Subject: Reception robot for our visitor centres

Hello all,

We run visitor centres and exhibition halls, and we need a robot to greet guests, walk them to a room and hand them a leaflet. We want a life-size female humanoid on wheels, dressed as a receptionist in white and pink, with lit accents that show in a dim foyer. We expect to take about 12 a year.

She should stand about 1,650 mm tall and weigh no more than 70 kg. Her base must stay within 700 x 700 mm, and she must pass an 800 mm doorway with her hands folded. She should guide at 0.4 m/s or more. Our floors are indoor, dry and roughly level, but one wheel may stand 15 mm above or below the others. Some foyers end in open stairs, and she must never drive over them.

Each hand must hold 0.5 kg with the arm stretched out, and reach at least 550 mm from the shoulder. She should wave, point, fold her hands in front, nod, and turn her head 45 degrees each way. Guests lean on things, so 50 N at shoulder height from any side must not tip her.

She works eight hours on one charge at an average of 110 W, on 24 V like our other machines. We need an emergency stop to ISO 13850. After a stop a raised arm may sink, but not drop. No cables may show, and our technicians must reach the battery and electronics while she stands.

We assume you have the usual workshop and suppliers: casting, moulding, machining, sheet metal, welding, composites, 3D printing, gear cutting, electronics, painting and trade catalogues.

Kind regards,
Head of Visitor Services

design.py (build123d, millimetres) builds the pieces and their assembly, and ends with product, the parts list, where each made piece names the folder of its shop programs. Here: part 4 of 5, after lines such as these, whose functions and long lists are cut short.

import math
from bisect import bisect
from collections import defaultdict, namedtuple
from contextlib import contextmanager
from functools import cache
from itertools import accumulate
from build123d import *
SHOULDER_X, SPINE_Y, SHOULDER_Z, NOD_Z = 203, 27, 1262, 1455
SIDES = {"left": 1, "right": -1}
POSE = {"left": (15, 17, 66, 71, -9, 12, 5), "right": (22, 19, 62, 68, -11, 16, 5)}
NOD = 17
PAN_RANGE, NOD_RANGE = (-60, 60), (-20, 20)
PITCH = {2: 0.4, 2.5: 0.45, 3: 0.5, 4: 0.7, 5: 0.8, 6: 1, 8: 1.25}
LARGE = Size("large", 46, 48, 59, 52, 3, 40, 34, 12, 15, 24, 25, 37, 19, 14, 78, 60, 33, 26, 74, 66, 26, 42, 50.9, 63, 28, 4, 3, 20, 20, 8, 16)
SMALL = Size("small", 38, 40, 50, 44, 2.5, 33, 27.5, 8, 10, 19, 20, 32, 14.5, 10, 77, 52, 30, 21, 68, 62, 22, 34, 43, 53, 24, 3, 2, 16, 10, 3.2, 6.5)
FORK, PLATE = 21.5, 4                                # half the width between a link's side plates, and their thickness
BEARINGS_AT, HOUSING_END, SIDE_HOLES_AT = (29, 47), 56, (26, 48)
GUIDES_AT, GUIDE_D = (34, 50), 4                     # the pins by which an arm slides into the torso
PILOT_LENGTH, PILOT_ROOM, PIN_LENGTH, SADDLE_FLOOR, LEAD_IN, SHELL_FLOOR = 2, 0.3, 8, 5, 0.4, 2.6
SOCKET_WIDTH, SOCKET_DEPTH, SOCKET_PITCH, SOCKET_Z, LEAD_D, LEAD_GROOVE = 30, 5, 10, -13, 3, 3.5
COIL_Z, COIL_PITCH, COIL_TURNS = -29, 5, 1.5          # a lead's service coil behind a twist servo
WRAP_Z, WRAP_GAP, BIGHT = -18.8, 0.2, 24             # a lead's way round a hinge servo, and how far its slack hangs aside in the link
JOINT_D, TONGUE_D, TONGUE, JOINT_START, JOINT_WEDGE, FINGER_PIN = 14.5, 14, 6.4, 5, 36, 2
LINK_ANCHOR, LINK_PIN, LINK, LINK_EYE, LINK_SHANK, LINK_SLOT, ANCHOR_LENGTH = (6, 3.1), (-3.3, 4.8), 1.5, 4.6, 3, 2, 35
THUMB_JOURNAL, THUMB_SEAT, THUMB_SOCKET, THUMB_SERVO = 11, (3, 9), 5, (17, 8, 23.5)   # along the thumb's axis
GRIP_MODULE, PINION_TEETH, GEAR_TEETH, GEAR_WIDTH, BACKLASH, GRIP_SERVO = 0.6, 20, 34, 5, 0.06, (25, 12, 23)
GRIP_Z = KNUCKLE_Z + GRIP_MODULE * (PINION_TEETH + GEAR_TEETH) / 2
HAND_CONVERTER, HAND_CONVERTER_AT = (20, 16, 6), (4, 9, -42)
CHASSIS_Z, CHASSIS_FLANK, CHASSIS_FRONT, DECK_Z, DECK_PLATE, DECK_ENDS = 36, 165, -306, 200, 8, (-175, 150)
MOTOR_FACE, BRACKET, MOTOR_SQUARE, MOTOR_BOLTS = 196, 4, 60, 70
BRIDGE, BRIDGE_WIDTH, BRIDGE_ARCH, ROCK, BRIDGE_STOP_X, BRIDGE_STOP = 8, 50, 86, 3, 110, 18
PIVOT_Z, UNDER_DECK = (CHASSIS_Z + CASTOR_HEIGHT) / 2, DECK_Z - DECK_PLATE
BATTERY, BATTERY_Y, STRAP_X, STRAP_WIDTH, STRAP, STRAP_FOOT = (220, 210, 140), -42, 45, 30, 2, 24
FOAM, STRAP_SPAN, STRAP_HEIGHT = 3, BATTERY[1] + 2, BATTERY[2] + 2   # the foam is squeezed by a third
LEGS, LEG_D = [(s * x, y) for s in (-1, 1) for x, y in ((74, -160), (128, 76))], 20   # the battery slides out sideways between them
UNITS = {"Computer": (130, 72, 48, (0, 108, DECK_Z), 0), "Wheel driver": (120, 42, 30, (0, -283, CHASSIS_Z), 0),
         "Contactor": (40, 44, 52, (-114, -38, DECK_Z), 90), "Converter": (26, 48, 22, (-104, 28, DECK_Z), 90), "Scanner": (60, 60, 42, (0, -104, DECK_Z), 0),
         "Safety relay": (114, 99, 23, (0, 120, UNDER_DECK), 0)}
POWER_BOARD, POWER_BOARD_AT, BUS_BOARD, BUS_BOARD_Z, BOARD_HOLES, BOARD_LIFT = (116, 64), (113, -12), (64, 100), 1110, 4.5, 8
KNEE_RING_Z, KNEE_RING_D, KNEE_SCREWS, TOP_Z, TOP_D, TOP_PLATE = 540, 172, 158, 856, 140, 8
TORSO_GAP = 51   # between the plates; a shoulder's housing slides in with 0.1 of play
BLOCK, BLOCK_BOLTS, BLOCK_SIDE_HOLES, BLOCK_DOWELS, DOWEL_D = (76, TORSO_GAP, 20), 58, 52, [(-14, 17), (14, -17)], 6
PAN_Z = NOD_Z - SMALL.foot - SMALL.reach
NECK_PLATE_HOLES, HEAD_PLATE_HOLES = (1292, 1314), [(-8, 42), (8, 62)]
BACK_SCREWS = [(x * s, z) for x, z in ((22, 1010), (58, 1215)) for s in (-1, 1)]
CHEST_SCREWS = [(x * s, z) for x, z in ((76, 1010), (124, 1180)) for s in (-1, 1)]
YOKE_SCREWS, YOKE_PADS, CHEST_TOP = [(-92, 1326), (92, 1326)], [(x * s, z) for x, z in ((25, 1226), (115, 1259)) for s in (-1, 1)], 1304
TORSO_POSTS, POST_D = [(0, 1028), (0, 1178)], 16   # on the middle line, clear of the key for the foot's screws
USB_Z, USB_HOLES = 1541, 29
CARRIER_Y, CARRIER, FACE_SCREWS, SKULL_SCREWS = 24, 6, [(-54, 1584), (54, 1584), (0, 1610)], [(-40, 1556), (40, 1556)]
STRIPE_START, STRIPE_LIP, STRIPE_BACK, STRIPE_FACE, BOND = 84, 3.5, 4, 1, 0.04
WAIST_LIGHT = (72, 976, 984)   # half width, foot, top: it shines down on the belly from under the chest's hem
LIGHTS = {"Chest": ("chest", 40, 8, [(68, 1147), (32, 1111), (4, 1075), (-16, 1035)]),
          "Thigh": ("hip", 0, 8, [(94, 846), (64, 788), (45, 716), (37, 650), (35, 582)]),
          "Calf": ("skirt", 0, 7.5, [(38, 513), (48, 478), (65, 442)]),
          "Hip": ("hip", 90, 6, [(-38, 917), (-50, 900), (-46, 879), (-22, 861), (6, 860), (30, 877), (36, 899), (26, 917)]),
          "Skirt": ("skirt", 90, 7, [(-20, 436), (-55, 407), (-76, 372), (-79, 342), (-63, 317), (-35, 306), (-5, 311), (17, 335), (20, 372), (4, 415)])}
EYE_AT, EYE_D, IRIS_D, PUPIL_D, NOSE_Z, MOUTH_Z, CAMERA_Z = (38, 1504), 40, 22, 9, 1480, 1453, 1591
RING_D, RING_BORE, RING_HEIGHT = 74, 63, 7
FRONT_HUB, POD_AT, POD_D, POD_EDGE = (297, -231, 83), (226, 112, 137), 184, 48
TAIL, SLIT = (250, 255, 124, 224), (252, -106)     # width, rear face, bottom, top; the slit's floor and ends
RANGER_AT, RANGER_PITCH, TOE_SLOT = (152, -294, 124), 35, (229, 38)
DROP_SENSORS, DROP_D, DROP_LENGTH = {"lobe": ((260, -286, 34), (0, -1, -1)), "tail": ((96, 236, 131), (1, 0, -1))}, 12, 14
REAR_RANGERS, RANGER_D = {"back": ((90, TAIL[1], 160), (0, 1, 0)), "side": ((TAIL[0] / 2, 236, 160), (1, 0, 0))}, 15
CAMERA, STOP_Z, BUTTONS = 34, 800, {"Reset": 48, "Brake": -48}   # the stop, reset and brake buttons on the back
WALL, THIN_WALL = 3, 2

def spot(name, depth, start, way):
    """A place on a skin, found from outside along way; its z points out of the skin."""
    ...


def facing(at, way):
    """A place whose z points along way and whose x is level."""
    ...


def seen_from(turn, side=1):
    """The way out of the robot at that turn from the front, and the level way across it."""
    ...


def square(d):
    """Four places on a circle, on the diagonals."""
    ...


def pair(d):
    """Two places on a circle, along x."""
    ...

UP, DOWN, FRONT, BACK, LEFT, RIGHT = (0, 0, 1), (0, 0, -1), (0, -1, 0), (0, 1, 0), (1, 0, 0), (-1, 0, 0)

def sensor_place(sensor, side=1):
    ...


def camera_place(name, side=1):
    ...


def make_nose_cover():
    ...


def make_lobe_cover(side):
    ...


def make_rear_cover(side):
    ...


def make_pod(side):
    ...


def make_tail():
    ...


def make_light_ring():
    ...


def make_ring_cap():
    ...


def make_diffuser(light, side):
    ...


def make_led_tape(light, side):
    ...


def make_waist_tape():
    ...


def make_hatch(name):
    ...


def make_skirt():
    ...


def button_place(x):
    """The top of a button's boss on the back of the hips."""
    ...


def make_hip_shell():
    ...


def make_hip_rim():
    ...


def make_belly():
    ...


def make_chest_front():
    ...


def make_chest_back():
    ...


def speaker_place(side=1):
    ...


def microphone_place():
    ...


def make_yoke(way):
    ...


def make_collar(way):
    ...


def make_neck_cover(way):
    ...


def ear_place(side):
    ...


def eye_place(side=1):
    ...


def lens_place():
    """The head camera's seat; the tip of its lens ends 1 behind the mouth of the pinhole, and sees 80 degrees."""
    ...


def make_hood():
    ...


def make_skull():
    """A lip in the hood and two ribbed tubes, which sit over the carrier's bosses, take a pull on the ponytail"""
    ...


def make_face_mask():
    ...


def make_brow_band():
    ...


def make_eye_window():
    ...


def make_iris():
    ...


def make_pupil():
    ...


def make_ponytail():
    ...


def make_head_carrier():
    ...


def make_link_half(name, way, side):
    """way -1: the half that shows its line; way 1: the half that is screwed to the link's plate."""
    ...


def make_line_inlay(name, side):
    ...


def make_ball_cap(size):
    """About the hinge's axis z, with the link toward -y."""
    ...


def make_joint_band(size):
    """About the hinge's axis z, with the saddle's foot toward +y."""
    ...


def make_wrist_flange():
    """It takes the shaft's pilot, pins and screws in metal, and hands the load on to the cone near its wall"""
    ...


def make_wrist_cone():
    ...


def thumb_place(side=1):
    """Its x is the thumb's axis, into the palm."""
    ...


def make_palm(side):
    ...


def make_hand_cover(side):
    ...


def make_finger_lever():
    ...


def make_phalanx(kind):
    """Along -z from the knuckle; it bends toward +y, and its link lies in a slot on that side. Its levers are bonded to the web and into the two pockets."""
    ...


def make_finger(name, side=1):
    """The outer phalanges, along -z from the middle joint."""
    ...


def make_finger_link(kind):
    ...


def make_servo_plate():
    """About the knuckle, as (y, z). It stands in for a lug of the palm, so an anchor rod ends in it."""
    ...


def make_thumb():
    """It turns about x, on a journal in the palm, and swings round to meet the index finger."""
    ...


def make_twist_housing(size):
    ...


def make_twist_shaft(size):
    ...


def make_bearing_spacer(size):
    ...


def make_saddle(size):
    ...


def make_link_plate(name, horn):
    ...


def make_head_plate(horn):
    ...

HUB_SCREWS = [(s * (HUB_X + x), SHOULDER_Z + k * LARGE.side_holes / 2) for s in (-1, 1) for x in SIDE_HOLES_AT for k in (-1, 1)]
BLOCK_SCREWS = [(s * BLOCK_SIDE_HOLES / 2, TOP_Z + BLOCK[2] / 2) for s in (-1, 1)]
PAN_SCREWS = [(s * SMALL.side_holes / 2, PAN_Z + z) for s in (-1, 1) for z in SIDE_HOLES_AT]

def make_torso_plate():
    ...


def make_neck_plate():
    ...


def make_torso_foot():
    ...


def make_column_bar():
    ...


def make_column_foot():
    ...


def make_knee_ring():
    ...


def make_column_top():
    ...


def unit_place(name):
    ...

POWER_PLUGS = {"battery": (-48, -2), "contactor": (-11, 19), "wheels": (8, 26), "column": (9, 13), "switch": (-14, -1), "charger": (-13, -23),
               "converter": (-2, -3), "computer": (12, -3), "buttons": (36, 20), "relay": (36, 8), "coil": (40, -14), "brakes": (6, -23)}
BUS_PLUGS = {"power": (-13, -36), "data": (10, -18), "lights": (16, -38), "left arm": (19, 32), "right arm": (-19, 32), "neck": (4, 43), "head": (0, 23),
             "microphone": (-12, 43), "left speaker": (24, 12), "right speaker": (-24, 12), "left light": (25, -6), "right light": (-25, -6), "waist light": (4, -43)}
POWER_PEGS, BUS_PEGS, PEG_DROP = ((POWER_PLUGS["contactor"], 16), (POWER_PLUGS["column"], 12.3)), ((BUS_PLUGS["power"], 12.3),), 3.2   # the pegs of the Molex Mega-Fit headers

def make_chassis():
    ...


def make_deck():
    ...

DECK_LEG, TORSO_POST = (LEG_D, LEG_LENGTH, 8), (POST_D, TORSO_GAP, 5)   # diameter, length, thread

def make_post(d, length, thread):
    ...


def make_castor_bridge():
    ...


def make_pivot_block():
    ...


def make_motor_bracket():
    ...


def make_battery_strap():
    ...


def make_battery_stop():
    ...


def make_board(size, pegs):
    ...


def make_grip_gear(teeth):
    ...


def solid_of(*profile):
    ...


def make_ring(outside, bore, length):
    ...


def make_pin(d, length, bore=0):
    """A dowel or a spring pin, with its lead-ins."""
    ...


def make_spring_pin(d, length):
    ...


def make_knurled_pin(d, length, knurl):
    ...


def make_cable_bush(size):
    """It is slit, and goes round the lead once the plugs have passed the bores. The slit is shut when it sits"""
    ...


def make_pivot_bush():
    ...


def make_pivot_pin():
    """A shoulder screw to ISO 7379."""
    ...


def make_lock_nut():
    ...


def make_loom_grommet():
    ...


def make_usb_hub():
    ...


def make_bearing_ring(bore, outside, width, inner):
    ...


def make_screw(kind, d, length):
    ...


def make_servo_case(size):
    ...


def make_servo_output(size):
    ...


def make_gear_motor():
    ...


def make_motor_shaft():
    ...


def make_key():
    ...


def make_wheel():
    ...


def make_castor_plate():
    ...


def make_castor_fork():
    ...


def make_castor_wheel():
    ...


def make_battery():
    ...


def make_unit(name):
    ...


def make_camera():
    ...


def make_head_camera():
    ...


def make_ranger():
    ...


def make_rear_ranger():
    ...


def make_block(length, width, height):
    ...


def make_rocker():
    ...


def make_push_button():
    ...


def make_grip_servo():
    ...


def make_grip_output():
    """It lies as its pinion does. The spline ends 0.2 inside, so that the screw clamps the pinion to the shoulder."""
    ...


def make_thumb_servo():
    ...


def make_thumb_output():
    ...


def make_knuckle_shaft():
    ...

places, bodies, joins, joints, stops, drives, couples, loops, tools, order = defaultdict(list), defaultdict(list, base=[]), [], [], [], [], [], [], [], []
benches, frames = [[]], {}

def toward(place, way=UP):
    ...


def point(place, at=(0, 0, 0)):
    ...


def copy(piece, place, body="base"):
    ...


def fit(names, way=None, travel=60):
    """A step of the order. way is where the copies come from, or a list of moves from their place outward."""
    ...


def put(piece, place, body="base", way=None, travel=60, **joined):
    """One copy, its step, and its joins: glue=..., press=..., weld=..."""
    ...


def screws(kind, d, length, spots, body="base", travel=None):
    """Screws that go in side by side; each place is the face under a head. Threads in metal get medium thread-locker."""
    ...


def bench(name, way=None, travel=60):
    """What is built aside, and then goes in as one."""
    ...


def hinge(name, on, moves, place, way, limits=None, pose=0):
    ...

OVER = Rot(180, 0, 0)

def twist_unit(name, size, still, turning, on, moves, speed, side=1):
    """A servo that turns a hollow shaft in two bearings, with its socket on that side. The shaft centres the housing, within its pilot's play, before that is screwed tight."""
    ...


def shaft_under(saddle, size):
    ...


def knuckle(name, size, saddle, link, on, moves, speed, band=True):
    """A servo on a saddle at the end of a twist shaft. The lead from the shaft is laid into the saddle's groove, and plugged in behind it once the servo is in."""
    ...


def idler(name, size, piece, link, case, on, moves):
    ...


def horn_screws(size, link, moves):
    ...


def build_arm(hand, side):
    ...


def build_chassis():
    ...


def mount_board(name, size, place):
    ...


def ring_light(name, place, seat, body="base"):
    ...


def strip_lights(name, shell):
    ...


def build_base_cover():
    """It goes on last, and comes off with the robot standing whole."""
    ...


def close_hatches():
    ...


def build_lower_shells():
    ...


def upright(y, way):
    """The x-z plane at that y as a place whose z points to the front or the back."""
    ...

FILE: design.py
def build_torso():
    saddle = Location(Plane((0, SPINE_Y, NOD_Z), x_dir=FRONT, z_dir=LEFT))
    outer = lambda way, half: upright(SPINE_Y + way * half, way)
    with bench("torso", UP, 140):
        foot = put("Torso foot", Pos(0, SPINE_Y, TOP_Z))
        put("Loom grommet", Pos(0, SPINE_Y, TOP_Z + BLOCK[2]), way=UP, travel=40, press=foot)
        for way in (-1, 1):
            put("Torso plate", outer(way, TORSO_GAP / 2), way=(0, way, 0))
            screws("Button", 6, 16, [outer(way, TORSO_GAP / 2 + PLATE) * Pos(x, z) for x, z in BLOCK_SCREWS])
            if way < 0:
                fit([copy("Torso post", outer(1, -TORSO_GAP / 2) * Pos(x, z)) for x, z in TORSO_POSTS], BACK)
                with bench("neck drive", BACK, 80):
                    twist_unit("neck pan", SMALL, Pos(0, SPINE_Y, PAN_Z), shaft_under(saddle, SMALL), "base", "neck", 90)
                    for face in (-1, 1):
                        put("Neck plate", outer(face, FORK), way=(0, face, 0))
                        screws("Button", 3, 10, [outer(face, FORK + PLATE) * Pos(x, z) for x, z in PAN_SCREWS])
            screws("Button", 5, 12, [outer(way, TORSO_GAP / 2 + PLATE) * Pos(x, z) for x, z in TORSO_POSTS])
            screws("Button", 4, 8, [outer(way, TORSO_GAP / 2 + PLATE) * Pos(0, z) for z in NECK_PLATE_HOLES])
        mount_board("Bus board", BUS_BOARD, outer(-1, TORSO_GAP / 2 + PLATE + BOARD_LIFT) * Pos(0, BUS_BOARD_Z))
    screws("Cap", 8, 30, [Pos(x, SPINE_Y, TOP_Z + BLOCK[2]) for x, _ in pair(BLOCK_BOLTS)], travel=560)   # by a long key, down between the plates
    for hand, side in SIDES.items():
        with bench(f"{hand} arm", (side, 0, 0), 220):
            build_arm(hand, side)
    for way in (-1, 1):
        screws("Button", 4, 10, [outer(way, TORSO_GAP / 2 + PLATE) * Pos(x, z) for x, z in HUB_SCREWS])
    for half, way, path in (("back", 1, [(0, 14, 0), (0, 16, 14), (0, 120, 0)]), ("front", -1, [(0, -14, 0), (0, -6, 11), (0, -30, 0), (0, 0, 480)])):
        with bench(f"chest {half}", path):   # in service, with the arms spread, the back lifts off under the lowered head and the front slides off under the raised one
            chest = put(f"Chest {half}", Location())
            if way < 0:
                strip_lights("chest", chest)
                put("Waist LED tape", Location(), way=BACK, travel=120, glue=chest)
            with bench(f"yoke {half}", (0, way, 0), 170):
                yoke = put(f"Yoke {half}", Location())
                collar = put(f"Collar {half}", Location(), way=(0, -way, 0), travel=140, glue=yoke)
                put(f"Neck cover {half}", Location(), way=(0, -way, 0), glue=collar)
                if way < 0:
                    put("Microphone", place := microphone_place() * Pos(0, 0, -3), way=toward(place, DOWN), travel=15, glue=collar)
                    for side in (-1, 1):
                        put("Speaker", place := speaker_place(side) * Pos(0, 0, -8), way=toward(place, DOWN), travel=25, glue=yoke)
            joins.append([yoke, chest, "glue"])
        if way > 0:
            screws("Button", 3, 8, [outer(1, TORSO_GAP / 2 + PLATE + 4) * Pos(x, z) for x, z in BACK_SCREWS], travel=60)
    screws("Tapping", 2.9, 13, [outer(1, 3) * Pos(x, z) for x, z in CHEST_SCREWS + YOKE_SCREWS], travel=80)
    return saddle


def build_head(saddle):
    link, head = saddle * Rot(0, 0, NOD), Pos(0, SPINE_Y, NOD_Z) * Rot(NOD, 0, 0) * Pos(0, -SPINE_Y, -NOD_Z)
    hinge("neck pan", "base", "neck", Pos(0, SPINE_Y, PAN_Z + HOUSING_END), UP, PAN_RANGE)
    hinge("neck nod", "neck", "head", saddle, UP, NOD_RANGE, NOD)
    case = knuckle("neck nod", SMALL, saddle, link, "neck", "head", 60, band=False)
    plate_screws = lambda z, turn: screws("Tapping", 2.9, 13, [link * Pos(-u, -v, z) * turn for u, v in HEAD_PLATE_HOLES], "head")
    put("Head horn plate", link * Pos(0, 0, FORK), "head", LEFT)
    horn_screws(SMALL, link, "head")
    put("Head carrier", head, "head", RIGHT, 120)
    plate_screws(FORK + PLATE, Location())
    idler("neck nod", SMALL, "Head idler plate", link, case, "neck", "head")
    plate_screws(-FORK - PLATE, OVER)
    put("USB hub", hub := head * upright(CARRIER_Y, -1) * Pos(0, USB_Z), "head", toward(hub), 30)
    screws("Tapping", 2.2, 6.5, [hub * Pos(x, y, 1.6) for x, y in pair(USB_HOLES)], "head")
    with bench("face", toward(head, FRONT), 170):
        hood = put("Hood", head, "head")
        with bench("face mask", toward(head, FRONT), 110):
            face = put("Face mask", head, "head")
            put("Head camera", head * lens_place(), "head", toward(head, BACK), 30, glue=face)
            for side in (-1, 1):
                with bench(f"eye {side}", toward(place := head * eye_place(side)), 30):
                    eye = put("Eye window", place, "head")
                    put("Iris", place, "head", toward(place), 10, glue=eye)
                    put("Pupil", place, "head", toward(place), 10, glue=eye)
                    lamp = put("Eye light", place * Pos(0, 0, -6), "head", toward(place, DOWN), 10, glue=eye)
                joins.extend([part, face, "glue"] for part in (eye, lamp))
        joins.append([face, hood, "glue"])
        put("Brow band", head, "head", toward(head, FRONT), 60, glue=face)
        for hand, side in SIDES.items():
            ring_light(f"{hand} ear", head * ear_place(side) * Pos(0, 0, 1), hood, "head")
    screws("Tapping", 2.9, 13, [head * upright(CARRIER_Y + CARRIER, 1) * Pos(x, z) for x, z in FACE_SCREWS], "head", 80)
    with bench("skull", toward(head, BACK), 120):
        skull = put("Skull", head, "head")
        put("Ponytail", head, "head", toward(head, BACK), 40, glue=skull)
    screws("Tapping", 2.9, 13, [head * upright(CARRIER_Y + CARRIER + 13, 1) * Pos(x, z) for x, z in SKULL_SCREWS], "head", 120)
    frames["head"] = head


def build():
    build_chassis()
    build_lower_shells()
    build_head(build_torso())
    close_hatches()
    build_base_cover()
    order.extend(benches[0])


def copies(piece, shape):
    return [place * shape for place in places[piece]]


# ================================================================ cables
BEND, HERE = 3.4, Location()   # a cable's bend radius, in diameters


def cable(d, *legs, finish="black rubber"):
    """A cable round its corners. A leg is a body, a frame, and corners in that frame."""
    corners = [(body, Vector(point(place, tuple(p)))) for body, place, *points in legs for p in points]
    ways = [(b - a).normalized() for (_, a), (_, b) in zip(corners, corners[1:])]
    through = [(*corners[0], ways[0])]
    for (body, at), come, go in zip(corners[1:], ways, ways[1:]):
        half = math.radians(come.get_angle(go)) / 2
        back, out = BEND * d * math.tan(half), BEND * d * (1 / math.cos(half) - 1)
        middle = [(body, at + (go - come).normalized() * out, (come + go).normalized())] if half > 0.4 else []
        through += [(body, at - come * back, come), *middle, (body, at + go * back, go)] if half > 0.01 else [(body, at, go)]
    through.append((*corners[-1], ways[-1]))
    return {"d": d, "finish": finish, "through": [[body, [round(v, 2) for v in at], [round(v, 4) for v in way]] for body, at, way in through]}


def fixed(d, *points, side=1, finish="black rubber"):
    """A cable that is tied to the frame or the shells all the way."""
    return cable(d, ("base", HERE, *((side * x, y, z) for x, y, z in points)), finish=finish)


def plug(board, name, rise, along=0, across=0):
    """Out of a board's plug."""
    x, y = (POWER_PLUGS if board == "Power board" else BUS_PLUGS)[name]
    return [point(frames[board], (x + across, y + along, z)) for z in (1.6, rise)]


def behind(place, depth, rise, x=0, y=0):
    """Into a part from behind, where its back lies that deep under a place."""
    return [point(place, (x, y, -depth - rise)), point(place, (x, y, -depth))]


def tape(light, end, rise=14):
    """Onto an end of a left LED tape."""
    name, turn, _, line = LIGHTS[light]
    (u, z), (out, across) = line[end], seen_from(turn)
    return behind(spot(name, WALL + STRIPE_BACK + 1.5, tuple(across * u + out * 300 + Vector(0, 0, z)), tuple(-out)), 0, rise)


def power_cables():
    out = lambda name, rise, along=0, across=0: plug("Power board", name, rise, along, across)
    stud = lambda x, y, z: [point(unit_place("Contactor"), (x, y, height)) for height in (z, UNITS["Contactor"][2] + 8)]
    button = lambda x, rise: behind(button_place(x), 26, rise)
    return [fixed(4.5, (120, BATTERY_Y - 5, 142), (156, BATTERY_Y - 5, 142), (156, -62, 250), *out("battery", 42, -3.6)[::-1]),
            fixed(4.5, (120, BATTERY_Y + 5, 142), (157, BATTERY_Y + 5, 142), (157, -52, 258), *out("battery", 52, 3.6)[::-1], finish="red rubber"),
            *(fixed(4, *out("contactor", rise - BOARD_LIFT, v * 2.85, u * 2.85), (56, -70 + 5 * u, DECK_Z + rise), (-56, -70 + 5 * u, DECK_Z + rise), *stud(10 * u, -12 * v, rise), finish="red rubber")
              for u in (-1, 1) for v, rise in ((1, 84), (-1, 98))),
            fixed(4, *out("coil", 60), (84, 8, 266), (66, -25, 266), (-50, -25, 266), (-72, -28, 230), (-92, -28, 230)),
            fixed(7, *out("wheels", 40), (66, -110, 232), (44, -190, 212), (16, -283, 125), (16, -283, 66)),
            fixed(3.5, *out("brakes", 24), (126, -40, 228), (130, -96, 228), (76, -150, 216), (66, -178, 208), (52, -200, 186), (30, -283, 115), (30, -283, 66)),
            fixed(8, *out("column", 112), (36, -20, 350), (4, 24, 420), (4, 24, 915), (4, -34, 965), (-13, -62, 1030), *plug("Bus board", "power", 56)[::-1]),
            fixed(4, *out("switch", 30), (126, -6, 240), (112, 60, 250), (84, 152, 214), (70, 180, 190), (-20, 196, 175), (-60, 208, 175), (-60, TAIL[1] - 17.1, 175)),
            fixed(5, *out("charger", 38), (135, 30, 238), (124, 70, 240), (96, 148, 218), (78, 178, 168), (60, 205, 175), (60, TAIL[1] - 16, 175)),
            fixed(4, *out("computer", 28), (48, 42, 232), (48, 72, 232)),
            fixed(4, *out("converter", 48), (108, 12, 252), (58, 22, 252), (-104, 28, 250), (-104, 28, 222)),
            fixed(5, *out("relay", 30), (100, 110, 224), (106, 157, 206), (92, 160, 146), (40, 150, 146), (40, 150, UNDER_DECK - UNITS["Safety relay"][2])),
            fixed(5, *out("buttons", 84), (50, 28, 340), (18, 8, 440), (18, 8, 580), (34, 50, 660), (0, 98, 730), (0, 98, STOP_Z - 7)),
            *(fixed(3, *button(x, 14)[::-1], (math.copysign(10, x), 94, STOP_Z)) for x in BUTTONS.values()),
            fixed(2.5, (65, 84, 222), (104, 84, 222), (*LEGS[-1], 222), (*LEGS[-1], DECK_Z + 2), finish="green rubber"),   # bonds the frame
            *(fixed(5, (44, -283, 66), (44, -283, 135), (88, -222, 145), (88, -222, 111), side=side) for side in SIDES.values())]


def signal_cables():
    port = lambda x, y, z: [(x, y, DECK_Z + 48), (x, y, z)]
    camera = lambda name, rise: behind(camera_place(name), 8, rise)
    both = [(*port(58, 86, 272), (104, 60, 280), (140, 22, 244), *camera("flank", 18)),
            ((56, 144, 232), (56, 158, 232), (60, 172, 198), (70, 200, 196), (84, 231, 198), *camera("tail", 14)[1:]),
            (*port(42, 78, 276), (76, 20, 276), (75, -24, 276), (72, -90, 246), (58, -184, 210), (62, -206, 180), (152, -240, 140),
             *behind(facing(RANGER_AT, FRONT), WALL + 4, 24)),
            ((RANGER_AT[0] + 22, RANGER_AT[1] + WALL + 4, RANGER_AT[2]), (174, -272, 124), (192, -272, 108), (196, -294, 90), (198, -294, TOE_SLOT[1] + 4),
             (222, -294, TOE_SLOT[1]), (222, -306, TOE_SLOT[1]))]
    drop = lambda name, rise, x=0: behind(sensor_place(DROP_SENSORS[name]), DROP_LENGTH, rise, x)
    ranger = lambda name, rise, x, y: behind(sensor_place(REAR_RANGERS[name]), WALL + 4, rise, x, y)
    thin = [((236, -306, TOE_SLOT[1]), (236, -295, TOE_SLOT[1]), (254, -298, 48), (260, -288, 72), *drop("lobe", 18)),
            ((30, 144, 230), (30, 160, 230), (34, 180, 198), (40, 188, 156), (80, 208, 152), *ranger("back", 22, 4, 0)),
            (*ranger("back", 16, -6, -5)[::-1], ranger("side", 0, -4, -5)[1]),
            (*ranger("side", 44, 0, 6)[::-1], *drop("tail", 17))]
    return [*(fixed(d, *points, side=side, finish="grey rubber") for side in SIDES.values() for d, leads in ((3, both), (2.5, thin)) for points in leads),
            fixed(3, *port(-26, 78, 284), (-68, 20, 284), (-58, -90, 236), (-30, -186, 210), (0, -228, 150), *camera("nose", 22), finish="grey rubber"),
            fixed(3, *port(-10, 78, 292), (-86, 14, 292), (-82, -80, 228), (-46, -186, 208), (-16, -283, 110), (-16, -283, 66), finish="grey rubber"),
            fixed(3, *port(10, 78, 268), (28, 28, 262), (24, -40, 230), (14, -56, 226), (14, -74, 226), finish="grey rubber"),
            fixed(3, (-80, 22, 212), (-66, 20, 214), (-30, 16, 226), (-22, -40, 226), (-16, -74, 226)),
            fixed(6, *port(-10, 110, 300), (-26, 30, 350), (-5, 27, 420), (-5, 27, 930), (-4, -32, 985), (8, -50, 1056), *plug("Bus board", "data", 40)[::-1],
                  finish="grey rubber")]


def light_cables():
    hub = lambda x, y, z, u, v: behind(facing((x, y, z), LEFT), RING_HEIGHT + 1.6, 14, u, v)
    front, rear = lambda u, v: hub(*FRONT_HUB, u, v), lambda u, v: hub(POD_AT[0] + 3, *POD_AT[1:], u, v)
    both = [(*rear(-32, 0)[::-1], (180, 106, 137), (156, 104, 137), (160, 20, 120), (160, -120, 130), (230, -146, 128), (262, -166, 110), (268, -196, 83),
             *front(32, 0)[1:]),
            (*tape("Skirt", 0)[::-1], *tape("Calf", -1)), (*tape("Hip", 4)[::-1], (112, -30, 836), *tape("Thigh", 0))]
    both += [(*tape("Calf", 0)[::-1], (20, -22, 516), (14, -16, 560), *tape("Thigh", -1))]
    feeds = [fixed(3, (-104, 41, 212), (-104, 58, 212), (-150, 76, 222), (-160, 86, 180), (-150, 118, 140), *[(-x, y, z) for x, y, z in [(190, 116, 140), *rear(0, 32)]]),
             fixed(3, (-90, 41, 216), (-90, 60, 216), (-86, 62, 306), (96, 66, 306), (150, 76, 222), (160, 86, 180), (150, 118, 140), (190, 116, 140), *rear(0, 32)),
             *(fixed(3, (-116 - 4 * side, 28, 222), (-116 - 4 * side, 28, 300), *[(0, 90, 380)] * (side > 0),
                     *[(side * x, y, z) for x, y, z in [(80, 30, 410), *tape("Skirt", -1)]]) for side in SIDES.values()),
             fixed(4, (-90, 34, 222), (-90, 34, 320), (-26, 12, 400), (-6, 8, 460), (-6, 8, 600), (-15, 30, 720), (2, 34, 800), (2, 33, 945), (6, -24, 985),
                   (16, -38, 1030), *plug("Bus board", "lights", 27)[::-1])]
    chest = [fixed(3, *plug("Bus board", f"{hand} light", 26), *[(side * x, y, z) for x, y, z in tape("Chest", 1)]) for hand, side in SIDES.items()]
    speakers = [fixed(3, *plug("Bus board", f"{hand} speaker", 44), (side * 40, -54, 1240), *behind(speaker_place(side), 19, 14)) for hand, side in SIDES.items()]
    microphone = fixed(3, *plug("Bus board", "microphone", 44), (-6, -60, 1215), *behind(microphone_place(), 5, 14))
    waist = fixed(3, *plug("Bus board", "waist light", 22), (4, -34, 1030), (26, -50, 1000), *behind(spot("chest", WALL + 1.5, (30, -300, WAIST_LIGHT[2] - 2), BACK), 0, 16))
    return [*(fixed(2.5, *points, side=side) for side in SIDES.values() for points in both), *feeds, *chest, waist, *speakers, microphone]


def socket(size, side):
    return side * SOCKET_PITCH / 2, size.body / 2 - 2, SOCKET_Z


def from_behind(size, rise, side):
    """Into a twist servo's socket, past its coil."""
    return (side * SOCKET_PITCH / 2, size.body / 2 + rise / 5, -FORK - rise), socket(size, side)


def coiled(size, side):
    """Out of a twist servo's other socket, round a loose coil, and back along the axis: the joint's twist spreads over 330 of lead."""
    count, across, r = round(8 * COIL_TURNS), 2 * BEND * LEAD_D + 0.5, socket(size, side)[1]
    corner = lambda k, ahead: point(Rot(0, 0, side * 45 * k), (-side * ahead, r, COIL_Z - k * COIL_PITCH / 8))
    x, y, z = corner(count, 13)
    return socket(size, -side), corner(0, SOCKET_PITCH / 2), *(corner(k, r * math.tan(math.pi / 8)) for k in range(1, count)), (x, y, z), (x, y, z - across), (0, 0, z - across)


def from_saddle(size):
    """Out of a twist shaft, along the saddle's groove and into a hinge servo's socket."""
    return (0, size.foot + 20, 0), (0, size.body / 2 + 1.5, 0), (0, size.body / 2 - SOCKET_DEPTH + 1.5, SOCKET_Z - 4)


def wrapped(size, side, joint, on, moves):
    """A hinge's onward lead only bends: it lies round the servo's case on the inside of the bend, and what the stroke winds on, 43 at most, comes out of a bight in the link."""
    r, slant = size.body / 2 + LEAD_D / 2 + WRAP_GAP, frames[moves] * Rot(0, -side * 45, 0)
    x, _, z = point(Rot(0, -45, 0), (-r, 0, -r - 17))
    bight = [(side * u, v, z - 16) for u, v in ((x, WRAP_Z), (-BIGHT, -15), (-BIGHT, 13), (-4, 14))]
    return (on, frames[joint], socket(size, side)), (on, slant, (-side * r, WRAP_Z, 10)), (moves, slant, (-side * r, WRAP_Z, -12), (-side * r, WRAP_Z, -r - 17)), (moves, frames[moves], *bight)


def arm_cables(hand, side):
    shoulder, upper, elbow, fore, palm = (f"{hand} {part}" for part in ("shoulder", "upper arm", "elbow", "forearm", "hand"))
    a1, a2, a3, a4, a5 = (f"{hand} {axis}" for axis in ("shoulder pitch", "shoulder roll", "arm twist", "elbow bend", "forearm twist"))
    (x, y, z), (_, width, height) = HAND_CONVERTER_AT, HAND_CONVERTER
    level = y - height / 2
    in_hand = lambda d, *points: cable(d, (palm, frames[palm], *((side * u, v, w) for u, v, w in points)))
    u_turn = socket(SMALL, -side), (-side * 7, 23, -36), (0, 0, -36)   # the forearm has no room for a coil: its loop lies in the wrist
    loop = (0, 0, 50), (0, 2, 22), (21, 1, 22), (21, -1, 43), (0, -2.5, 43), (0, 0, -12)
    return [cable(4, ("base", HERE, *plug("Bus board", f"{hand} arm", 30), (side * 19, -36, 1195), (side * 14, SPINE_Y - 5, 1232)), ("base", frames[a1], *from_behind(LARGE, 22, side))),
            cable(LEAD_D, ("base", frames[a1], *coiled(LARGE, side)), (shoulder, frames[a2], *from_saddle(LARGE))),
            cable(LEAD_D, *wrapped(LARGE, side, a2, shoulder, upper), (upper, frames[upper], (side * 16, 12, -66)), (upper, frames[a3], *from_behind(SMALL, 26, side))),
            cable(LEAD_D, (upper, frames[a3], *coiled(SMALL, side)), (elbow, frames[a4], *from_saddle(SMALL))),
            cable(LEAD_D, *wrapped(SMALL, side, a4, elbow, fore), (fore, frames[a5], *from_behind(SMALL, 5, side))),
            cable(LEAD_D, (fore, frames[a5], *u_turn), (palm, frames[palm], *loop, (side * x, level, -24), (side * x, level, z + width / 2))),
            in_hand(2.5, (x + 8, y - height, z), (x + 8, -7, z), (x + 12.5, -4.3, GRIP_Z + 17)),
            in_hand(2.5, (x - 8, level, z - width / 2), (x - 8, level, z - 16), point(thumb_place(), (THUMB_SEAT[1] + 15, THUMB_SERVO[1] / 2, -14)))]


def head_cables():
    """The two that pass beside the neck's drive are tied only at their ends, and their slack lies in the chest."""
    pan, nod, head = frames["neck pan"], frames["neck nod"], frames["head"]
    hub = lambda x, z, rise: behind(facing((x, CARRIER_Y - 6, USB_Z + z), BACK), 0, rise)
    ear = lambda side, y: behind(ear_place(side), RING_HEIGHT + 0.6, 14, side * y)
    inside = lambda d, *points, **finish: cable(d, ("head", head, *points), **finish)
    up = lambda s: (("base", HERE, (s * 26, 14, 1300), (s * 26, 17, 1402)), ("neck", HERE, (s * 10, 2, 1428), (s * 8, -12, 1452)))
    return [cable(3, ("base", HERE, *plug("Bus board", "neck", 22), (6, -28, 1195), (10, 24, 1235)), ("base", pan, *from_behind(SMALL, 25, 1))),
            cable(LEAD_D, ("base", pan, *coiled(SMALL, 1)), ("neck", nod, *from_saddle(SMALL))),
            cable(3, ("base", HERE, *plug("Bus board", "head", 36, -1.6), (-6, -42, 1195), (-12, 12, 1235)), *up(-1),
                  ("head", head, (-10, -18, 1485), *hub(0, -5, 24)), finish="grey rubber"),
            *(inside(2.5, *hub(side * 8, 0, 22)[::-1], *behind(eye_place(side), 6, 16), finish="grey rubber") for side in SIDES.values()),
            inside(2.5, *hub(0, 5, 16)[::-1], *behind(lens_place(), 6, 14), finish="grey rubber"),
            cable(3, ("base", HERE, *plug("Bus board", "head", 30, 1.6), (9, -40, 1200), (14, 8, 1238)), *up(1), ("head", head, (24, -16, 1485), *ear(1, -32))),
            inside(3, ear(1, 32)[1], ear(-1, 32)[1])]


def looms():
    return [*power_cables(), *signal_cables(), *light_cables(), *head_cables(), *(lead for hand, side in SIDES.items() for lead in arm_cables(hand, side))]


WHITE, PINK, WHITE_LIGHT, PINK_LIGHT = "#e6e7e3 paint", "#e58c98 paint", "#ffffff plastic", "#eaa0c8 plastic"
ALUMINIUM, STEEL = "aluminium 6061-T6", "mild steel S235"
LED_TAPE = {"bought": "S-shaped LED tape 12 V 1 W, which bends edgewise", "finish": WHITE_LIGHT, "grams": 4}   # bonded by its margins, with the LEDs toward the light's face
STANDARDS = {"Cap": "ISO4762", "Button": "ISO7380", "Tapping": "TAPPING"}


def made(name, material, finish):
    return {"folder": name.lower().replace(" ", "_"), "material": material, "finish": finish}


def tapped(d, holes, mouth, floor):
    return [{"male": False, "d": d, "pitch": PITCH[d], "from": [x, y, mouth], "to": [x, y, floor]} for x, y in holes]


def arms(**angles):
    axes = {"pitch": "shoulder pitch", "roll": "shoulder roll", "twist": "arm twist", "elbow": "elbow bend", "forearm": "forearm twist", "grip": "grip", "thumb": "thumb"}
    return {f"{hand} {axes[key]}": angle - POSE[hand][list(axes).index(key)] for hand in SIDES for key, angle in angles.items()}


if __name__ == "__main__":
    build()
    assembly = Compound(children=[
        *copies("Nose cover", make_nose_cover()),  # Nose cover
        *copies("Left lobe cover", make_lobe_cover(1)),  # Left lobe cover
        *copies("Left rear cover", make_rear_cover(1)),  # Left rear cover
        *copies("Left pod", make_pod(1)),  # Left pod
        *copies("Right lobe cover", make_lobe_cover(-1)),  # Right lobe cover
        *copies("Right rear cover", make_rear_cover(-1)),  # Right rear cover
        *copies("Right pod", make_pod(-1)),  # Right pod
        *copies("Tail", make_tail()),  # Tail
        *copies("Light ring", make_light_ring()),  # Light ring
        *copies("Ring cap", make_ring_cap()),  # Ring cap
        *copies("Skirt", make_skirt()),  # Skirt
        *copies("Skirt hatch", make_hatch("skirt")),  # Skirt hatch
        *copies("Hip shell", make_hip_shell()),  # Hip shell
        *copies("Hip hatch", make_hatch("hip")),  # Hip hatch
        *copies("Hip rim", make_hip_rim()),  # Hip rim
        *copies("Belly", make_belly()),  # Belly
        *copies("Chest front", make_chest_front()),  # Chest front
        *copies("Chest back", make_chest_back()),  # Chest back
        *copies("Yoke front", make_yoke(-1)),  # Yoke front
        *copies("Collar front", make_collar(-1)),  # Collar front
        *copies("Neck cover front", make_neck_cover(-1)),  # Neck cover front
        *copies("Yoke back", make_yoke(1)),  # Yoke back
        *copies("Collar back", make_collar(1)),  # Collar back
        *copies("Neck cover back", make_neck_cover(1)),  # Neck cover back
        *copies("Left chest diffuser", make_diffuser("Chest", 1)),  # Left chest diffuser
        *copies("Left chest LED tape", make_led_tape("Chest", 1)),  # Left chest LED tape
        *copies("Right chest diffuser", make_diffuser("Chest", -1)),  # Right chest diffuser
        *copies("Right chest LED tape", make_led_tape("Chest", -1)),  # Right chest LED tape
        *copies("Left thigh diffuser", make_diffuser("Thigh", 1)),  # Left thigh diffuser
        *copies("Left thigh LED tape", make_led_tape("Thigh", 1)),  # Left thigh LED tape
        *copies("Right thigh diffuser", make_diffuser("Thigh", -1)),  # Right thigh diffuser
        *copies("Right thigh LED tape", make_led_tape("Thigh", -1)),  # Right thigh LED tape
        *copies("Left calf diffuser", make_diffuser("Calf", 1)),  # Left calf diffuser
        *copies("Left calf LED tape", make_led_tape("Calf", 1)),  # Left calf LED tape
        *copies("Right calf diffuser", make_diffuser("Calf", -1)),  # Right calf diffuser
        *copies("Right calf LED tape", make_led_tape("Calf", -1)),  # Right calf LED tape
        *copies("Left hip diffuser", make_diffuser("Hip", 1)),  # Left hip diffuser
        *copies("Left hip LED tape", make_led_tape("Hip", 1)),  # Left hip LED tape
        *copies("Right hip diffuser", make_diffuser("Hip", -1)),  # Right hip diffuser
        *copies("Right hip LED tape", make_led_tape("Hip", -1)),  # Right hip LED tape
        *copies("Left skirt diffuser", make_diffuser("Skirt", 1)),  # Left skirt diffuser
        *copies("Left skirt LED tape", make_led_tape("Skirt", 1)),  # Left skirt LED tape
        *copies("Right skirt diffuser", make_diffuser("Skirt", -1)),  # Right skirt diffuser
        *copies("Right skirt LED tape", make_led_tape("Skirt", -1)),  # Right skirt LED tape
        *copies("Waist LED tape", make_waist_tape()),  # Waist LED tape
        *copies("Hood", make_hood()),  # Hood
        *copies("Skull", make_skull()),  # Skull
        *copies("Face mask", make_face_mask()),  # Face mask
        *copies("Brow band", make_brow_band()),  # Brow band
        *copies("Ponytail", make_ponytail()),  # Ponytail
        *copies("Eye window", make_eye_window()),  # Eye window
        *copies("Pupil", make_pupil()),  # Pupil
        *copies("Iris", make_iris()),  # Iris
        *copies("Head carrier", make_head_carrier()),  # Head carrier
        *copies("Left upper arm front shell", make_link_half("upper arm", -1, 1)),  # Left upper arm front shell
        *copies("Left upper arm back shell", make_link_half("upper arm", 1, 1)),  # Left upper arm back shell
        *copies("Left upper arm inlay", make_line_inlay("upper arm", 1)),  # Left upper arm inlay
        *copies("Left forearm front shell", make_link_half("forearm", -1, 1)),  # Left forearm front shell
        *copies("Left forearm back shell", make_link_half("forearm", 1, 1)),  # Left forearm back shell
        *copies("Left forearm inlay", make_line_inlay("forearm", 1)),  # Left forearm inlay
        *copies("Left palm", make_palm(1)),  # Left palm
        *copies("Left hand cover", make_hand_cover(1)),  # Left hand cover
        *copies("Right upper arm front shell", make_link_half("upper arm", -1, -1)),  # Right upper arm front shell
        *copies("Right upper arm back shell", make_link_half("upper arm", 1, -1)),  # Right upper arm back shell
        *copies("Right upper arm inlay", make_line_inlay("upper arm", -1)),  # Right upper arm inlay
        *copies("Right forearm front shell", make_link_half("forearm", -1, -1)),  # Right forearm front shell
        *copies("Right forearm back shell", make_link_half("forearm", 1, -1)),  # Right forearm back shell
        *copies("Right forearm inlay", make_line_inlay("forearm", -1)),  # Right forearm inlay
        *copies("Right palm", make_palm(-1)),  # Right palm
        *copies("Right hand cover", make_hand_cover(-1)),  # Right hand cover
        *copies("Wrist cone", make_wrist_cone()),  # Wrist cone
        *copies("Wrist flange", make_wrist_flange()),  # Wrist flange
        *copies("Long phalanx", make_phalanx("Long")),  # Long phalanx
        *copies("Short phalanx", make_phalanx("Short")),  # Short phalanx
        *copies("Long finger link", make_finger_link("Long")),  # Long finger link
        *copies("Short finger link", make_finger_link("Short")),  # Short finger link
        *copies("Finger lever", make_finger_lever()),  # Finger lever
        *copies("Servo plate", make_servo_plate()),  # Servo plate
        *copies("Middle finger", make_finger("Middle finger")),  # Middle finger
        *copies("Ring finger", make_finger("Ring finger")),  # Ring finger
        *copies("Thumb", make_thumb()),  # Thumb
        *copies("Left index finger", make_finger("Index finger", 1)),  # Left index finger
        *copies("Left little finger", make_finger("Little finger", 1)),  # Left little finger
        *copies("Right index finger", make_finger("Index finger", -1)),  # Right index finger
        *copies("Right little finger", make_finger("Little finger", -1)),  # Right little finger
        *copies("Large ball cap", make_ball_cap(LARGE)),  # Large ball cap
        *copies("Large joint band", make_joint_band(LARGE)),  # Large joint band
        *copies("Large twist housing", make_twist_housing(LARGE)),  # Large twist housing
        *copies("Large twist shaft", make_twist_shaft(LARGE)),  # Large twist shaft
        *copies("Large bearing spacer", make_bearing_spacer(LARGE)),  # Large bearing spacer
        *copies("Large saddle", make_saddle(LARGE)),  # Large saddle
        *copies("Large drive pin", make_spring_pin(LARGE.pin, PIN_LENGTH)),  # Large drive pin
        *copies("Large cable bush", make_cable_bush(LARGE)),  # Large cable bush
        *copies("Small ball cap", make_ball_cap(SMALL)),  # Small ball cap
        *copies("Small joint band", make_joint_band(SMALL)),  # Small joint band
        *copies("Small twist housing", make_twist_housing(SMALL)),  # Small twist housing
        *copies("Small twist shaft", make_twist_shaft(SMALL)),  # Small twist shaft
        *copies("Small bearing spacer", make_bearing_spacer(SMALL)),  # Small bearing spacer
        *copies("Small saddle", make_saddle(SMALL)),  # Small saddle
        *copies("Small drive pin", make_spring_pin(SMALL.pin, PIN_LENGTH)),  # Small drive pin
        *copies("Small cable bush", make_cable_bush(SMALL)),  # Small cable bush
        *copies("Upper arm horn plate", make_link_plate("upper arm", True)),  # Upper arm horn plate
        *copies("Upper arm idler plate", make_link_plate("upper arm", False)),  # Upper arm idler plate
        *copies("Forearm horn plate", make_link_plate("forearm", True)),  # Forearm horn plate
        *copies("Forearm idler plate", make_link_plate("forearm", False)),  # Forearm idler plate
        *copies("Head horn plate", make_head_plate(True)),  # Head horn plate
        *copies("Head idler plate", make_head_plate(False)),  # Head idler plate
        *copies("Torso plate", make_torso_plate()),  # Torso plate
        *copies("Neck plate", make_neck_plate()),  # Neck plate
        *copies("Chassis", make_chassis()),  # Chassis
        *copies("Deck", make_deck()),  # Deck
        *copies("Castor bridge", make_castor_bridge()),  # Castor bridge
        *copies("Pivot block", make_pivot_block()),  # Pivot block
        *copies("Column foot", make_column_foot()),  # Column foot
        *copies("Knee ring", make_knee_ring()),  # Knee ring
        *copies("Column top", make_column_top()),  # Column top
        *copies("Column bar", make_column_bar()),  # Column bar
        *copies("Deck leg", make_post(*DECK_LEG)),  # Deck leg
        *copies("Torso post", make_post(*TORSO_POST)),  # Torso post
        *copies("Torso foot", make_torso_foot()),  # Torso foot
        *copies("Motor bracket", make_motor_bracket()),  # Motor bracket
        *copies("Battery strap", make_battery_strap()),  # Battery strap
        *copies("Battery stop", make_battery_stop()),  # Battery stop
        *copies("Grip gear", make_grip_gear(GEAR_TEETH)),  # Grip gear
        *copies("Grip pinion", make_grip_gear(PINION_TEETH)),  # Grip pinion
        *copies("Power board", make_board(POWER_BOARD, POWER_PEGS)),  # Power board
        *copies("Bus board", make_board(BUS_BOARD, BUS_PEGS)),  # Bus board
        *copies("Large servo case", make_servo_case(LARGE)),  # Large servo case
        *copies("Large servo output", make_servo_output(LARGE)),  # Large servo output
        *copies("Small servo case", make_servo_case(SMALL)),  # Small servo case
        *copies("Small servo output", make_servo_output(SMALL)),  # Small servo output
        *copies("Bearing 6805 inner ring", make_bearing_ring(25, 37, 7, True)),  # Bearing 6805 inner ring
        *copies("Bearing 6805 outer ring", make_bearing_ring(25, 37, 7, False)),  # Bearing 6805 outer ring
        *copies("Bearing 6804 inner ring", make_bearing_ring(20, 32, 7, True)),  # Bearing 6804 inner ring
        *copies("Bearing 6804 outer ring", make_bearing_ring(20, 32, 7, False)),  # Bearing 6804 outer ring
        *copies("Bearing 6802 inner ring", make_bearing_ring(15, 24, 5, True)),  # Bearing 6802 inner ring
        *copies("Bearing 6802 outer ring", make_bearing_ring(15, 24, 5, False)),  # Bearing 6802 outer ring
        *copies("Bearing 6800 inner ring", make_bearing_ring(10, 19, 5, True)),  # Bearing 6800 inner ring
        *copies("Bearing 6800 outer ring", make_bearing_ring(10, 19, 5, False)),  # Bearing 6800 outer ring
        *copies("Gear motor", make_gear_motor()),  # Gear motor
        *copies("Gear motor shaft", make_motor_shaft()),  # Gear motor shaft
        *copies("Wheel", make_wheel()),  # Wheel
        *copies("Wheel key", make_key()),  # Wheel key
        *copies("Wheel washer", make_ring(20, 5.3, 1.2)),  # Wheel washer
        *copies("Castor plate", make_castor_plate()),  # Castor plate
        *copies("Castor fork", make_castor_fork()),  # Castor fork
        *copies("Castor wheel", make_castor_wheel()),  # Castor wheel
        *copies("Bridge spacer", make_ring(12, 6.4, BRIDGE_STOP)),  # Bridge spacer
        *copies("Pivot bush", make_pivot_bush()),  # Pivot bush
        *copies("Pivot pin", make_pivot_pin()),  # Pivot pin
        *copies("Pivot washer", make_ring(16, 8.4, 1.6)),  # Pivot washer
        *copies("Pivot nut", make_lock_nut()),  # Pivot nut
        *copies("Board spacer", make_ring(6, 3.2, BOARD_LIFT)),  # Board spacer
        *copies("Battery pad", make_block(STRAP_WIDTH, BATTERY[1] - 20, FOAM)),  # Battery pad
        *copies("Loom grommet", make_loom_grommet()),  # Loom grommet
        *copies("Battery", make_battery()),  # Battery
        *copies("Computer", make_unit("Computer")),  # Computer
        *copies("Wheel driver", make_unit("Wheel driver")),  # Wheel driver
        *copies("Contactor", make_unit("Contactor")),  # Contactor
        *copies("Converter", make_unit("Converter")),  # Converter
        *copies("Scanner", make_unit("Scanner")),  # Scanner

        *copies("Safety relay", make_unit("Safety relay")),  # Safety relay
        *copies("Camera", make_camera()),  # Camera
        *copies("Head camera", make_head_camera()),  # Head camera
        *copies("USB hub", make_usb_hub()),  # USB hub
        *copies("Microphone", solid_of((0, -2), (14, -2), (14, -0.1), (6, -0.1), (6, 3), (0, 3))),  # Microphone
        *copies("Ranger", make_ranger()),  # Ranger
        *copies("Toe sensor", make_block(23.9, 4.9, 10)),  # Toe sensor
        *copies("Rear ranger", make_rear_ranger()),  # Rear ranger
        *copies("Drop sensor", solid_of((0, -DROP_LENGTH), (DROP_D, -DROP_LENGTH), (DROP_D, -0.5), (DROP_D - 1, 0), (0, 0))),  # Drop sensor
        *copies("LED ring", make_ring(RING_D - 2, RING_BORE - 6, 1.6)),  # LED ring
        *copies("Eye light", make_ring(EYE_D, 0, 4)),  # Eye light
        *copies("Speaker", solid_of((0, 0), (31, 0), (31, -3), (18, -6), (18, -11), (0, -11))),  # Speaker
        *copies("Main switch", make_rocker()),  # Main switch
        *copies("Charge socket", solid_of((0, -16), (16, -16), (16, 0), (20, 0), (20, 2), (17, 2), (17, 7), (13, 7), (13, 1), (0, 1))),  # Charge socket
        *copies("Charge socket nut", make_ring(21, 16, 3)),  # Charge socket nut
        *copies("Stop button", solid_of((0, -40), (20, -40), (20, -16), (22, -16), (22, 0), (30, 0), (30, 7), (18, 7), (18, 12), (38, 12), (38, 18), (26, 23), (0, 24))),  # Stop button
        *copies("Stop button nut", make_ring(29, 22, 4)),  # Stop button nut
        *copies("Reset button", make_push_button()),  # Reset button
        *copies("Brake button", make_push_button()),  # Brake button
        *copies("Button nut", make_ring(21, 16, 3)),  # Button nut
        *copies("Grip servo case", make_grip_servo()),  # Grip servo case
        *copies("Grip servo output", make_grip_output()),  # Grip servo output
        *copies("Pinion washer", make_ring(7, 3.2, 0.5)),  # Pinion washer
        *copies("Thumb servo case", make_thumb_servo()),  # Thumb servo case
        *copies("Thumb servo output", make_thumb_output()),  # Thumb servo output
        *copies("Hand converter", make_block(*HAND_CONVERTER)),  # Hand converter
        *copies("Knuckle shaft", make_knuckle_shaft()),  # Knuckle shaft
        *copies("Anchor rod", make_pin(FINGER_PIN, ANCHOR_LENGTH)),  # Anchor rod
        *copies("Link pin", make_pin(FINGER_PIN, 6)),  # Link pin
        *copies("Finger pin", make_knurled_pin(FINGER_PIN, 14, 3)),  # Finger pin
        *copies("Guide pin", make_spring_pin(GUIDE_D, PIN_LENGTH)),  # Guide pin
        *copies("Torso dowel", make_spring_pin(DOWEL_D, 2 * TOP_PLATE)),  # Torso dowel
        *copies("Button screw M2.5x8", make_screw("Button", 2.5, 8)),  # Button screw M2.5x8
        *copies("Button screw M3x6", make_screw("Button", 3, 6)),  # Button screw M3x6
        *copies("Button screw M3x8", make_screw("Button", 3, 8)),  # Button screw M3x8
        *copies("Button screw M3x10", make_screw("Button", 3, 10)),  # Button screw M3x10
        *copies("Button screw M3x14", make_screw("Button", 3, 14)),  # Button screw M3x14
        *copies("Button screw M4x8", make_screw("Button", 4, 8)),  # Button screw M4x8
        *copies("Button screw M4x10", make_screw("Button", 4, 10)),  # Button screw M4x10
        *copies("Button screw M5x10", make_screw("Button", 5, 10)),  # Button screw M5x10
        *copies("Button screw M5x12", make_screw("Button", 5, 12)),  # Button screw M5x12
        *copies("Button screw M5x14", make_screw("Button", 5, 14)),  # Button screw M5x14
        *copies("Button screw M6x16", make_screw("Button", 6, 16)),  # Button screw M6x16
        *copies("Button screw M6x20", make_screw("Button", 6, 20)),  # Button screw M6x20
        *copies("Button screw M8x20", make_screw("Button", 8, 20)),  # Button screw M8x20
        *copies("Cap screw M2x6", make_screw("Cap", 2, 6)),  # Cap screw M2x6
        *copies("Cap screw M2.5x8", make_screw("Cap", 2.5, 8)),  # Cap screw M2.5x8
        *copies("Cap screw M2.5x10", make_screw("Cap", 2.5, 10)),  # Cap screw M2.5x10
        *copies("Cap screw M3x8", make_screw("Cap", 3, 8)),  # Cap screw M3x8
        *copies("Cap screw M3x10", make_screw("Cap", 3, 10)),  # Cap screw M3x10
        *copies("Cap screw M6x12", make_screw("Cap", 6, 12)),  # Cap screw M6x12
        *copies("Cap screw M6x25", make_screw("Cap", 6, 25)),  # Cap screw M6x25
        *copies("Cap screw M8x16", make_screw("Cap", 8, 16)),  # Cap screw M8x16
        *copies("Cap screw M8x30", make_screw("Cap", 8, 30)),  # Cap screw M8x30
        *copies("Tapping screw 2.2x6.5", make_screw("Tapping", 2.2, 6.5)),  # Tapping screw 2.2x6.5
        *copies("Tapping screw 2.2x9.5", make_screw("Tapping", 2.2, 9.5)),  # Tapping screw 2.2x9.5
        *copies("Tapping screw 2.9x9.5", make_screw("Tapping", 2.9, 9.5)),  # Tapping screw 2.9x9.5
        *copies("Tapping screw 2.9x13", make_screw("Tapping", 2.9, 13)),  # Tapping screw 2.9x13
    ])

    product = {
        "name": "NANA humanoid reception robot",
        "yearly": 12,
        "pieces": {
            "Nose cover": made("Nose cover", "PA12", WHITE),
            "Left lobe cover": made("Left lobe cover", "PA12", WHITE),
            "Left rear cover": made("Left rear cover", "PA12", WHITE),
            "Left pod": made("Left pod", "PA12", WHITE),
            "Right lobe cover": made("Right lobe cover", "PA12", WHITE),
            "Right rear cover": made("Right rear cover", "PA12", WHITE),
            "Right pod": made("Right pod", "PA12", WHITE),
            "Tail": made("Tail", "PA12", WHITE),
            "Light ring": made("Light ring", "resin", PINK_LIGHT),
            "Ring cap": made("Ring cap", "PA12", WHITE),
            "Skirt": made("Skirt", "PA12", WHITE),
            "Skirt hatch": made("Skirt hatch", "PA12", WHITE),
            "Hip shell": made("Hip shell", "PA12", WHITE),
            "Hip hatch": made("Hip hatch", "PA12", WHITE),
            "Hip rim": made("Hip rim", "PA12", WHITE),
            "Belly": made("Belly", "PA12", PINK),
            "Chest front": made("Chest front", "PA12", WHITE),
            "Chest back": made("Chest back", "PA12", WHITE),
            "Yoke front": made("Yoke front", "PA12", PINK),
            "Collar front": made("Collar front", "PA12", WHITE),
            "Neck cover front": made("Neck cover front", "PA12", PINK),
            "Yoke back": made("Yoke back", "PA12", PINK),
            "Collar back": made("Collar back", "PA12", WHITE),
            "Neck cover back": made("Neck cover back", "PA12", PINK),
            "Left chest diffuser": made("Left chest diffuser", "PA12", WHITE_LIGHT),
            "Left chest LED tape": LED_TAPE,
            "Right chest diffuser": made("Right chest diffuser", "PA12", WHITE_LIGHT),
            "Right chest LED tape": LED_TAPE,
            "Left thigh diffuser": made("Left thigh diffuser", "PA12", WHITE_LIGHT),
            "Left thigh LED tape": LED_TAPE,
            "Right thigh diffuser": made("Right thigh diffuser", "PA12", WHITE_LIGHT),
            "Right thigh LED tape": LED_TAPE,
            "Left calf diffuser": made("Left calf diffuser", "PA12", WHITE_LIGHT),
            "Left calf LED tape": LED_TAPE,
            "Right calf diffuser": made("Right calf diffuser", "PA12", WHITE_LIGHT),
            "Right calf LED tape": LED_TAPE,
            "Left hip diffuser": made("Left hip diffuser", "PA12", PINK_LIGHT),
            "Left hip LED tape": LED_TAPE,
            "Right hip diffuser": made("Right hip diffuser", "PA12", PINK_LIGHT),
            "Right hip LED tape": LED_TAPE,
            "Left skirt diffuser": made("Left skirt diffuser", "PA12", PINK_LIGHT),
            "Left skirt LED tape": LED_TAPE,
            "Right skirt diffuser": made("Right skirt diffuser", "PA12", PINK_LIGHT),
            "Right skirt LED tape": LED_TAPE,
            "Waist LED tape": {"bought": "LED tape 12 V 1 W, self-adhesive", "finish": WHITE_LIGHT, "grams": 4},
            "Hood": made("Hood", "PA12", WHITE),
            "Skull": made("Skull", "PA12", WHITE),
            "Face mask": made("Face mask", "PA12", WHITE),
            "Brow band": made("Brow band", "PA12", PINK),
            "Ponytail": made("Ponytail", "PA12", PINK),
            "Eye window": made("Eye window", "resin", "clear"),
            "Pupil": made("Pupil", "resin", "black plastic"),
            "Iris": made("Iris", "resin", "#2fa8dc plastic"),
            "Head carrier": made("Head carrier", "PA12", "grey plastic"),
            "Left upper arm front shell": made("Left upper arm front shell", "PA12", WHITE),
            "Left upper arm back shell": made("Left upper arm back shell", "PA12", WHITE),
            "Left upper arm inlay": made("Left upper arm inlay", "PA12", "#5a5052 paint"),
            "Left forearm front shell": made("Left forearm front shell", "PA12", WHITE),
            "Left forearm back shell": made("Left forearm back shell", "PA12", WHITE),
            "Left forearm inlay": made("Left forearm inlay", "PA12", "#5a5052 paint"),
            "Left palm": made("Left palm", "PA12", WHITE),
            "Left hand cover": made("Left hand cover", "PA12", WHITE),
            "Right upper arm front shell": made("Right upper arm front shell", "PA12", WHITE),
            "Right upper arm back shell": made("Right upper arm back shell", "PA12", WHITE),
            "Right upper arm inlay": made("Right upper arm inlay", "PA12", "#5a5052 paint"),
            "Right forearm front shell": made("Right forearm front shell", "PA12", WHITE),
            "Right forearm back shell": made("Right forearm back shell", "PA12", WHITE),
            "Right forearm inlay": made("Right forearm inlay", "PA12", "#5a5052 paint"),
            "Right palm": made("Right palm", "PA12", WHITE),
            "Right hand cover": made("Right hand cover", "PA12", WHITE),
            "Wrist cone": made("Wrist cone", "PA12", WHITE),
            "Wrist flange": made("Wrist flange", ALUMINIUM, "aluminium"),
            "Long phalanx": made("Long phalanx", "PA12", WHITE),
            "Short phalanx": made("Short phalanx", "PA12", WHITE),
            "Long finger link": made("Long finger link", "phosphor bronze", "bronze"),
            "Short finger link": made("Short finger link", "phosphor bronze", "bronze"),
            "Finger lever": made("Finger lever", "stainless steel 304", "stainless steel"),
            "Servo plate": made("Servo plate", "phosphor bronze", "bronze"),
            "Middle finger": made("Middle finger", "PA12", WHITE),
            "Ring finger": made("Ring finger", "PA12", WHITE),
            "Thumb": made("Thumb", "PA12", WHITE),
            "Left index finger": made("Left index finger", "PA12", WHITE),
            "Left little finger": made("Left little finger", "PA12", WHITE),
            "Right index finger": made("Right index finger", "PA12", WHITE),
            "Right little finger": made("Right little finger", "PA12", WHITE),
            "Large ball cap": made("Large ball cap", "PA12", PINK),
            "Large joint band": made("Large joint band", "PA12", WHITE),
            "Large twist housing": made("Large twist housing", ALUMINIUM, "aluminium"),
            "Large twist shaft": made("Large twist shaft", ALUMINIUM, "aluminium"),
            "Large bearing spacer": made("Large bearing spacer", ALUMINIUM, "aluminium"),
            "Large saddle": made("Large saddle", ALUMINIUM, "aluminium"),
            "Large drive pin": {"bought": "spring pin ISO 8752 3 x 8", "finish": "blackened steel", "material": "spring steel", "grams": 0.3},
            "Large cable bush": {"bought": "slit rubber cable bush for a hole of 12", "finish": "black rubber", "material": "rubber", "grams": 0.5},
            "Small ball cap": made("Small ball cap", "PA12", PINK),
            "Small joint band": made("Small joint band", "PA12", WHITE),
            "Small twist housing": made("Small twist housing", ALUMINIUM, "aluminium"),
            "Small twist shaft": made("Small twist shaft", ALUMINIUM, "aluminium"),
            "Small bearing spacer": made("Small bearing spacer", ALUMINIUM, "aluminium"),
            "Small saddle": made("Small saddle", ALUMINIUM, "aluminium"),
            "Small drive pin": {"bought": "spring pin ISO 8752 2 x 8", "finish": "blackened steel", "material": "spring steel", "grams": 0.1},
            "Small cable bush": {"bought": "slit rubber cable bush for a hole of 8", "finish": "black rubber", "material": "rubber", "grams": 0.3},
            "Upper arm horn plate": made("Upper arm horn plate", ALUMINIUM, "aluminium"),
            "Upper arm idler plate": made("Upper arm idler plate", ALUMINIUM, "aluminium"),
            "Forearm horn plate": made("Forearm horn plate", ALUMINIUM, "aluminium"),
            "Forearm idler plate": made("Forearm idler plate", ALUMINIUM, "aluminium"),
            "Head horn plate": made("Head horn plate", ALUMINIUM, "aluminium"),
            "Head idler plate": made("Head idler plate", ALUMINIUM, "aluminium"),
            "Torso plate": made("Torso plate", ALUMINIUM, "aluminium"),
            "Neck plate": made("Neck plate", ALUMINIUM, "aluminium"),
            "Chassis": made("Chassis", STEEL, "black paint"),
            "Deck": made("Deck", STEEL, "black paint"),
            "Castor bridge": made("Castor bridge", STEEL, "black paint"),
            "Pivot block": made("Pivot block", ALUMINIUM, "aluminium"),
            "Column foot": made("Column foot", STEEL, "black paint"),
            "Knee ring": made("Knee ring", STEEL, "black paint"),
            "Column top": made("Column top", STEEL, "black paint"),
            "Column bar": made("Column bar", STEEL, "black paint"),
            "Deck leg": made("Deck leg", ALUMINIUM, "aluminium"),
            "Torso post": made("Torso post", ALUMINIUM, "aluminium"),
            "Torso foot": made("Torso foot", ALUMINIUM, "aluminium"),
            "Motor bracket": made("Motor bracket", STEEL, "zinc steel"),
            "Battery strap": made("Battery strap", "stainless steel 304", "stainless steel"),
            "Battery stop": made("Battery stop", "stainless steel 304", "stainless steel"),
            "Grip gear": made("Grip gear", "case-hardening steel 16MnCr5", "steel"),
            "Grip pinion": made("Grip pinion", "case-hardening steel 16MnCr5", "steel"),
            "Power board": made("Power board", "FR4", "green plastic"),
            "Bus board": made("Bus board", "FR4", "green plastic"),
            "Large servo case": {"bought": "hollow-shaft servo actuator 24 V 20 W, 250:1 cycloidal reducer, absolute encoder, RS-485 driver, 16 N m stall, 8 rated",
                                 "finish": "dark grey paint", "material": "aluminium", "grams": 230},
            "Large servo output": {"bought": "hollow-shaft servo actuator 24 V 20 W, 250:1 cycloidal reducer, absolute encoder, RS-485 driver, 16 N m stall, 8 rated", "finish": "steel", "material": "steel", "grams": 40, "threads": tapped(LARGE.screw, square(LARGE.horn_bolts), FORK, FORK - 6)},
            "Small servo case": {"bought": "hollow-shaft servo actuator 24 V 10 W, 200:1 cycloidal reducer, absolute encoder, RS-485 driver, 6.5 N m stall, 3.2 rated", "finish": "dark grey paint", "material": "aluminium", "grams": 145},
            "Small servo output": {"bought": "hollow-shaft servo actuator 24 V 10 W, 200:1 cycloidal reducer, absolute encoder, RS-485 driver, 6.5 N m stall, 3.2 rated", "finish": "steel", "material": "steel", "grams": 25, "threads": tapped(SMALL.screw, square(SMALL.horn_bolts), FORK, FORK - 6)},
            "Bearing 6805 inner ring": {"bought": "BEARING 6805"},
            "Bearing 6805 outer ring": {"bought": "BEARING 6805"},
            "Bearing 6804 inner ring": {"bought": "BEARING 6804"},
            "Bearing 6804 outer ring": {"bought": "BEARING 6804"},
            "Bearing 6802 inner ring": {"bought": "BEARING 6802"},
            "Bearing 6802 outer ring": {"bought": "BEARING 6802"},
            "Bearing 6800 inner ring": {"bought": "BEARING 6800"},
            "Bearing 6800 outer ring": {"bought": "BEARING 6800"},
            "Gear motor": {"bought": "brushless gear motor 24 V 60 W, 50:1 gearbox, Hall encoder, power-off brake", "finish": "dark grey paint",
                           "material": "aluminium", "grams": 2000, "threads": tapped(5, square(MOTOR_BOLTS), 0, -12)},
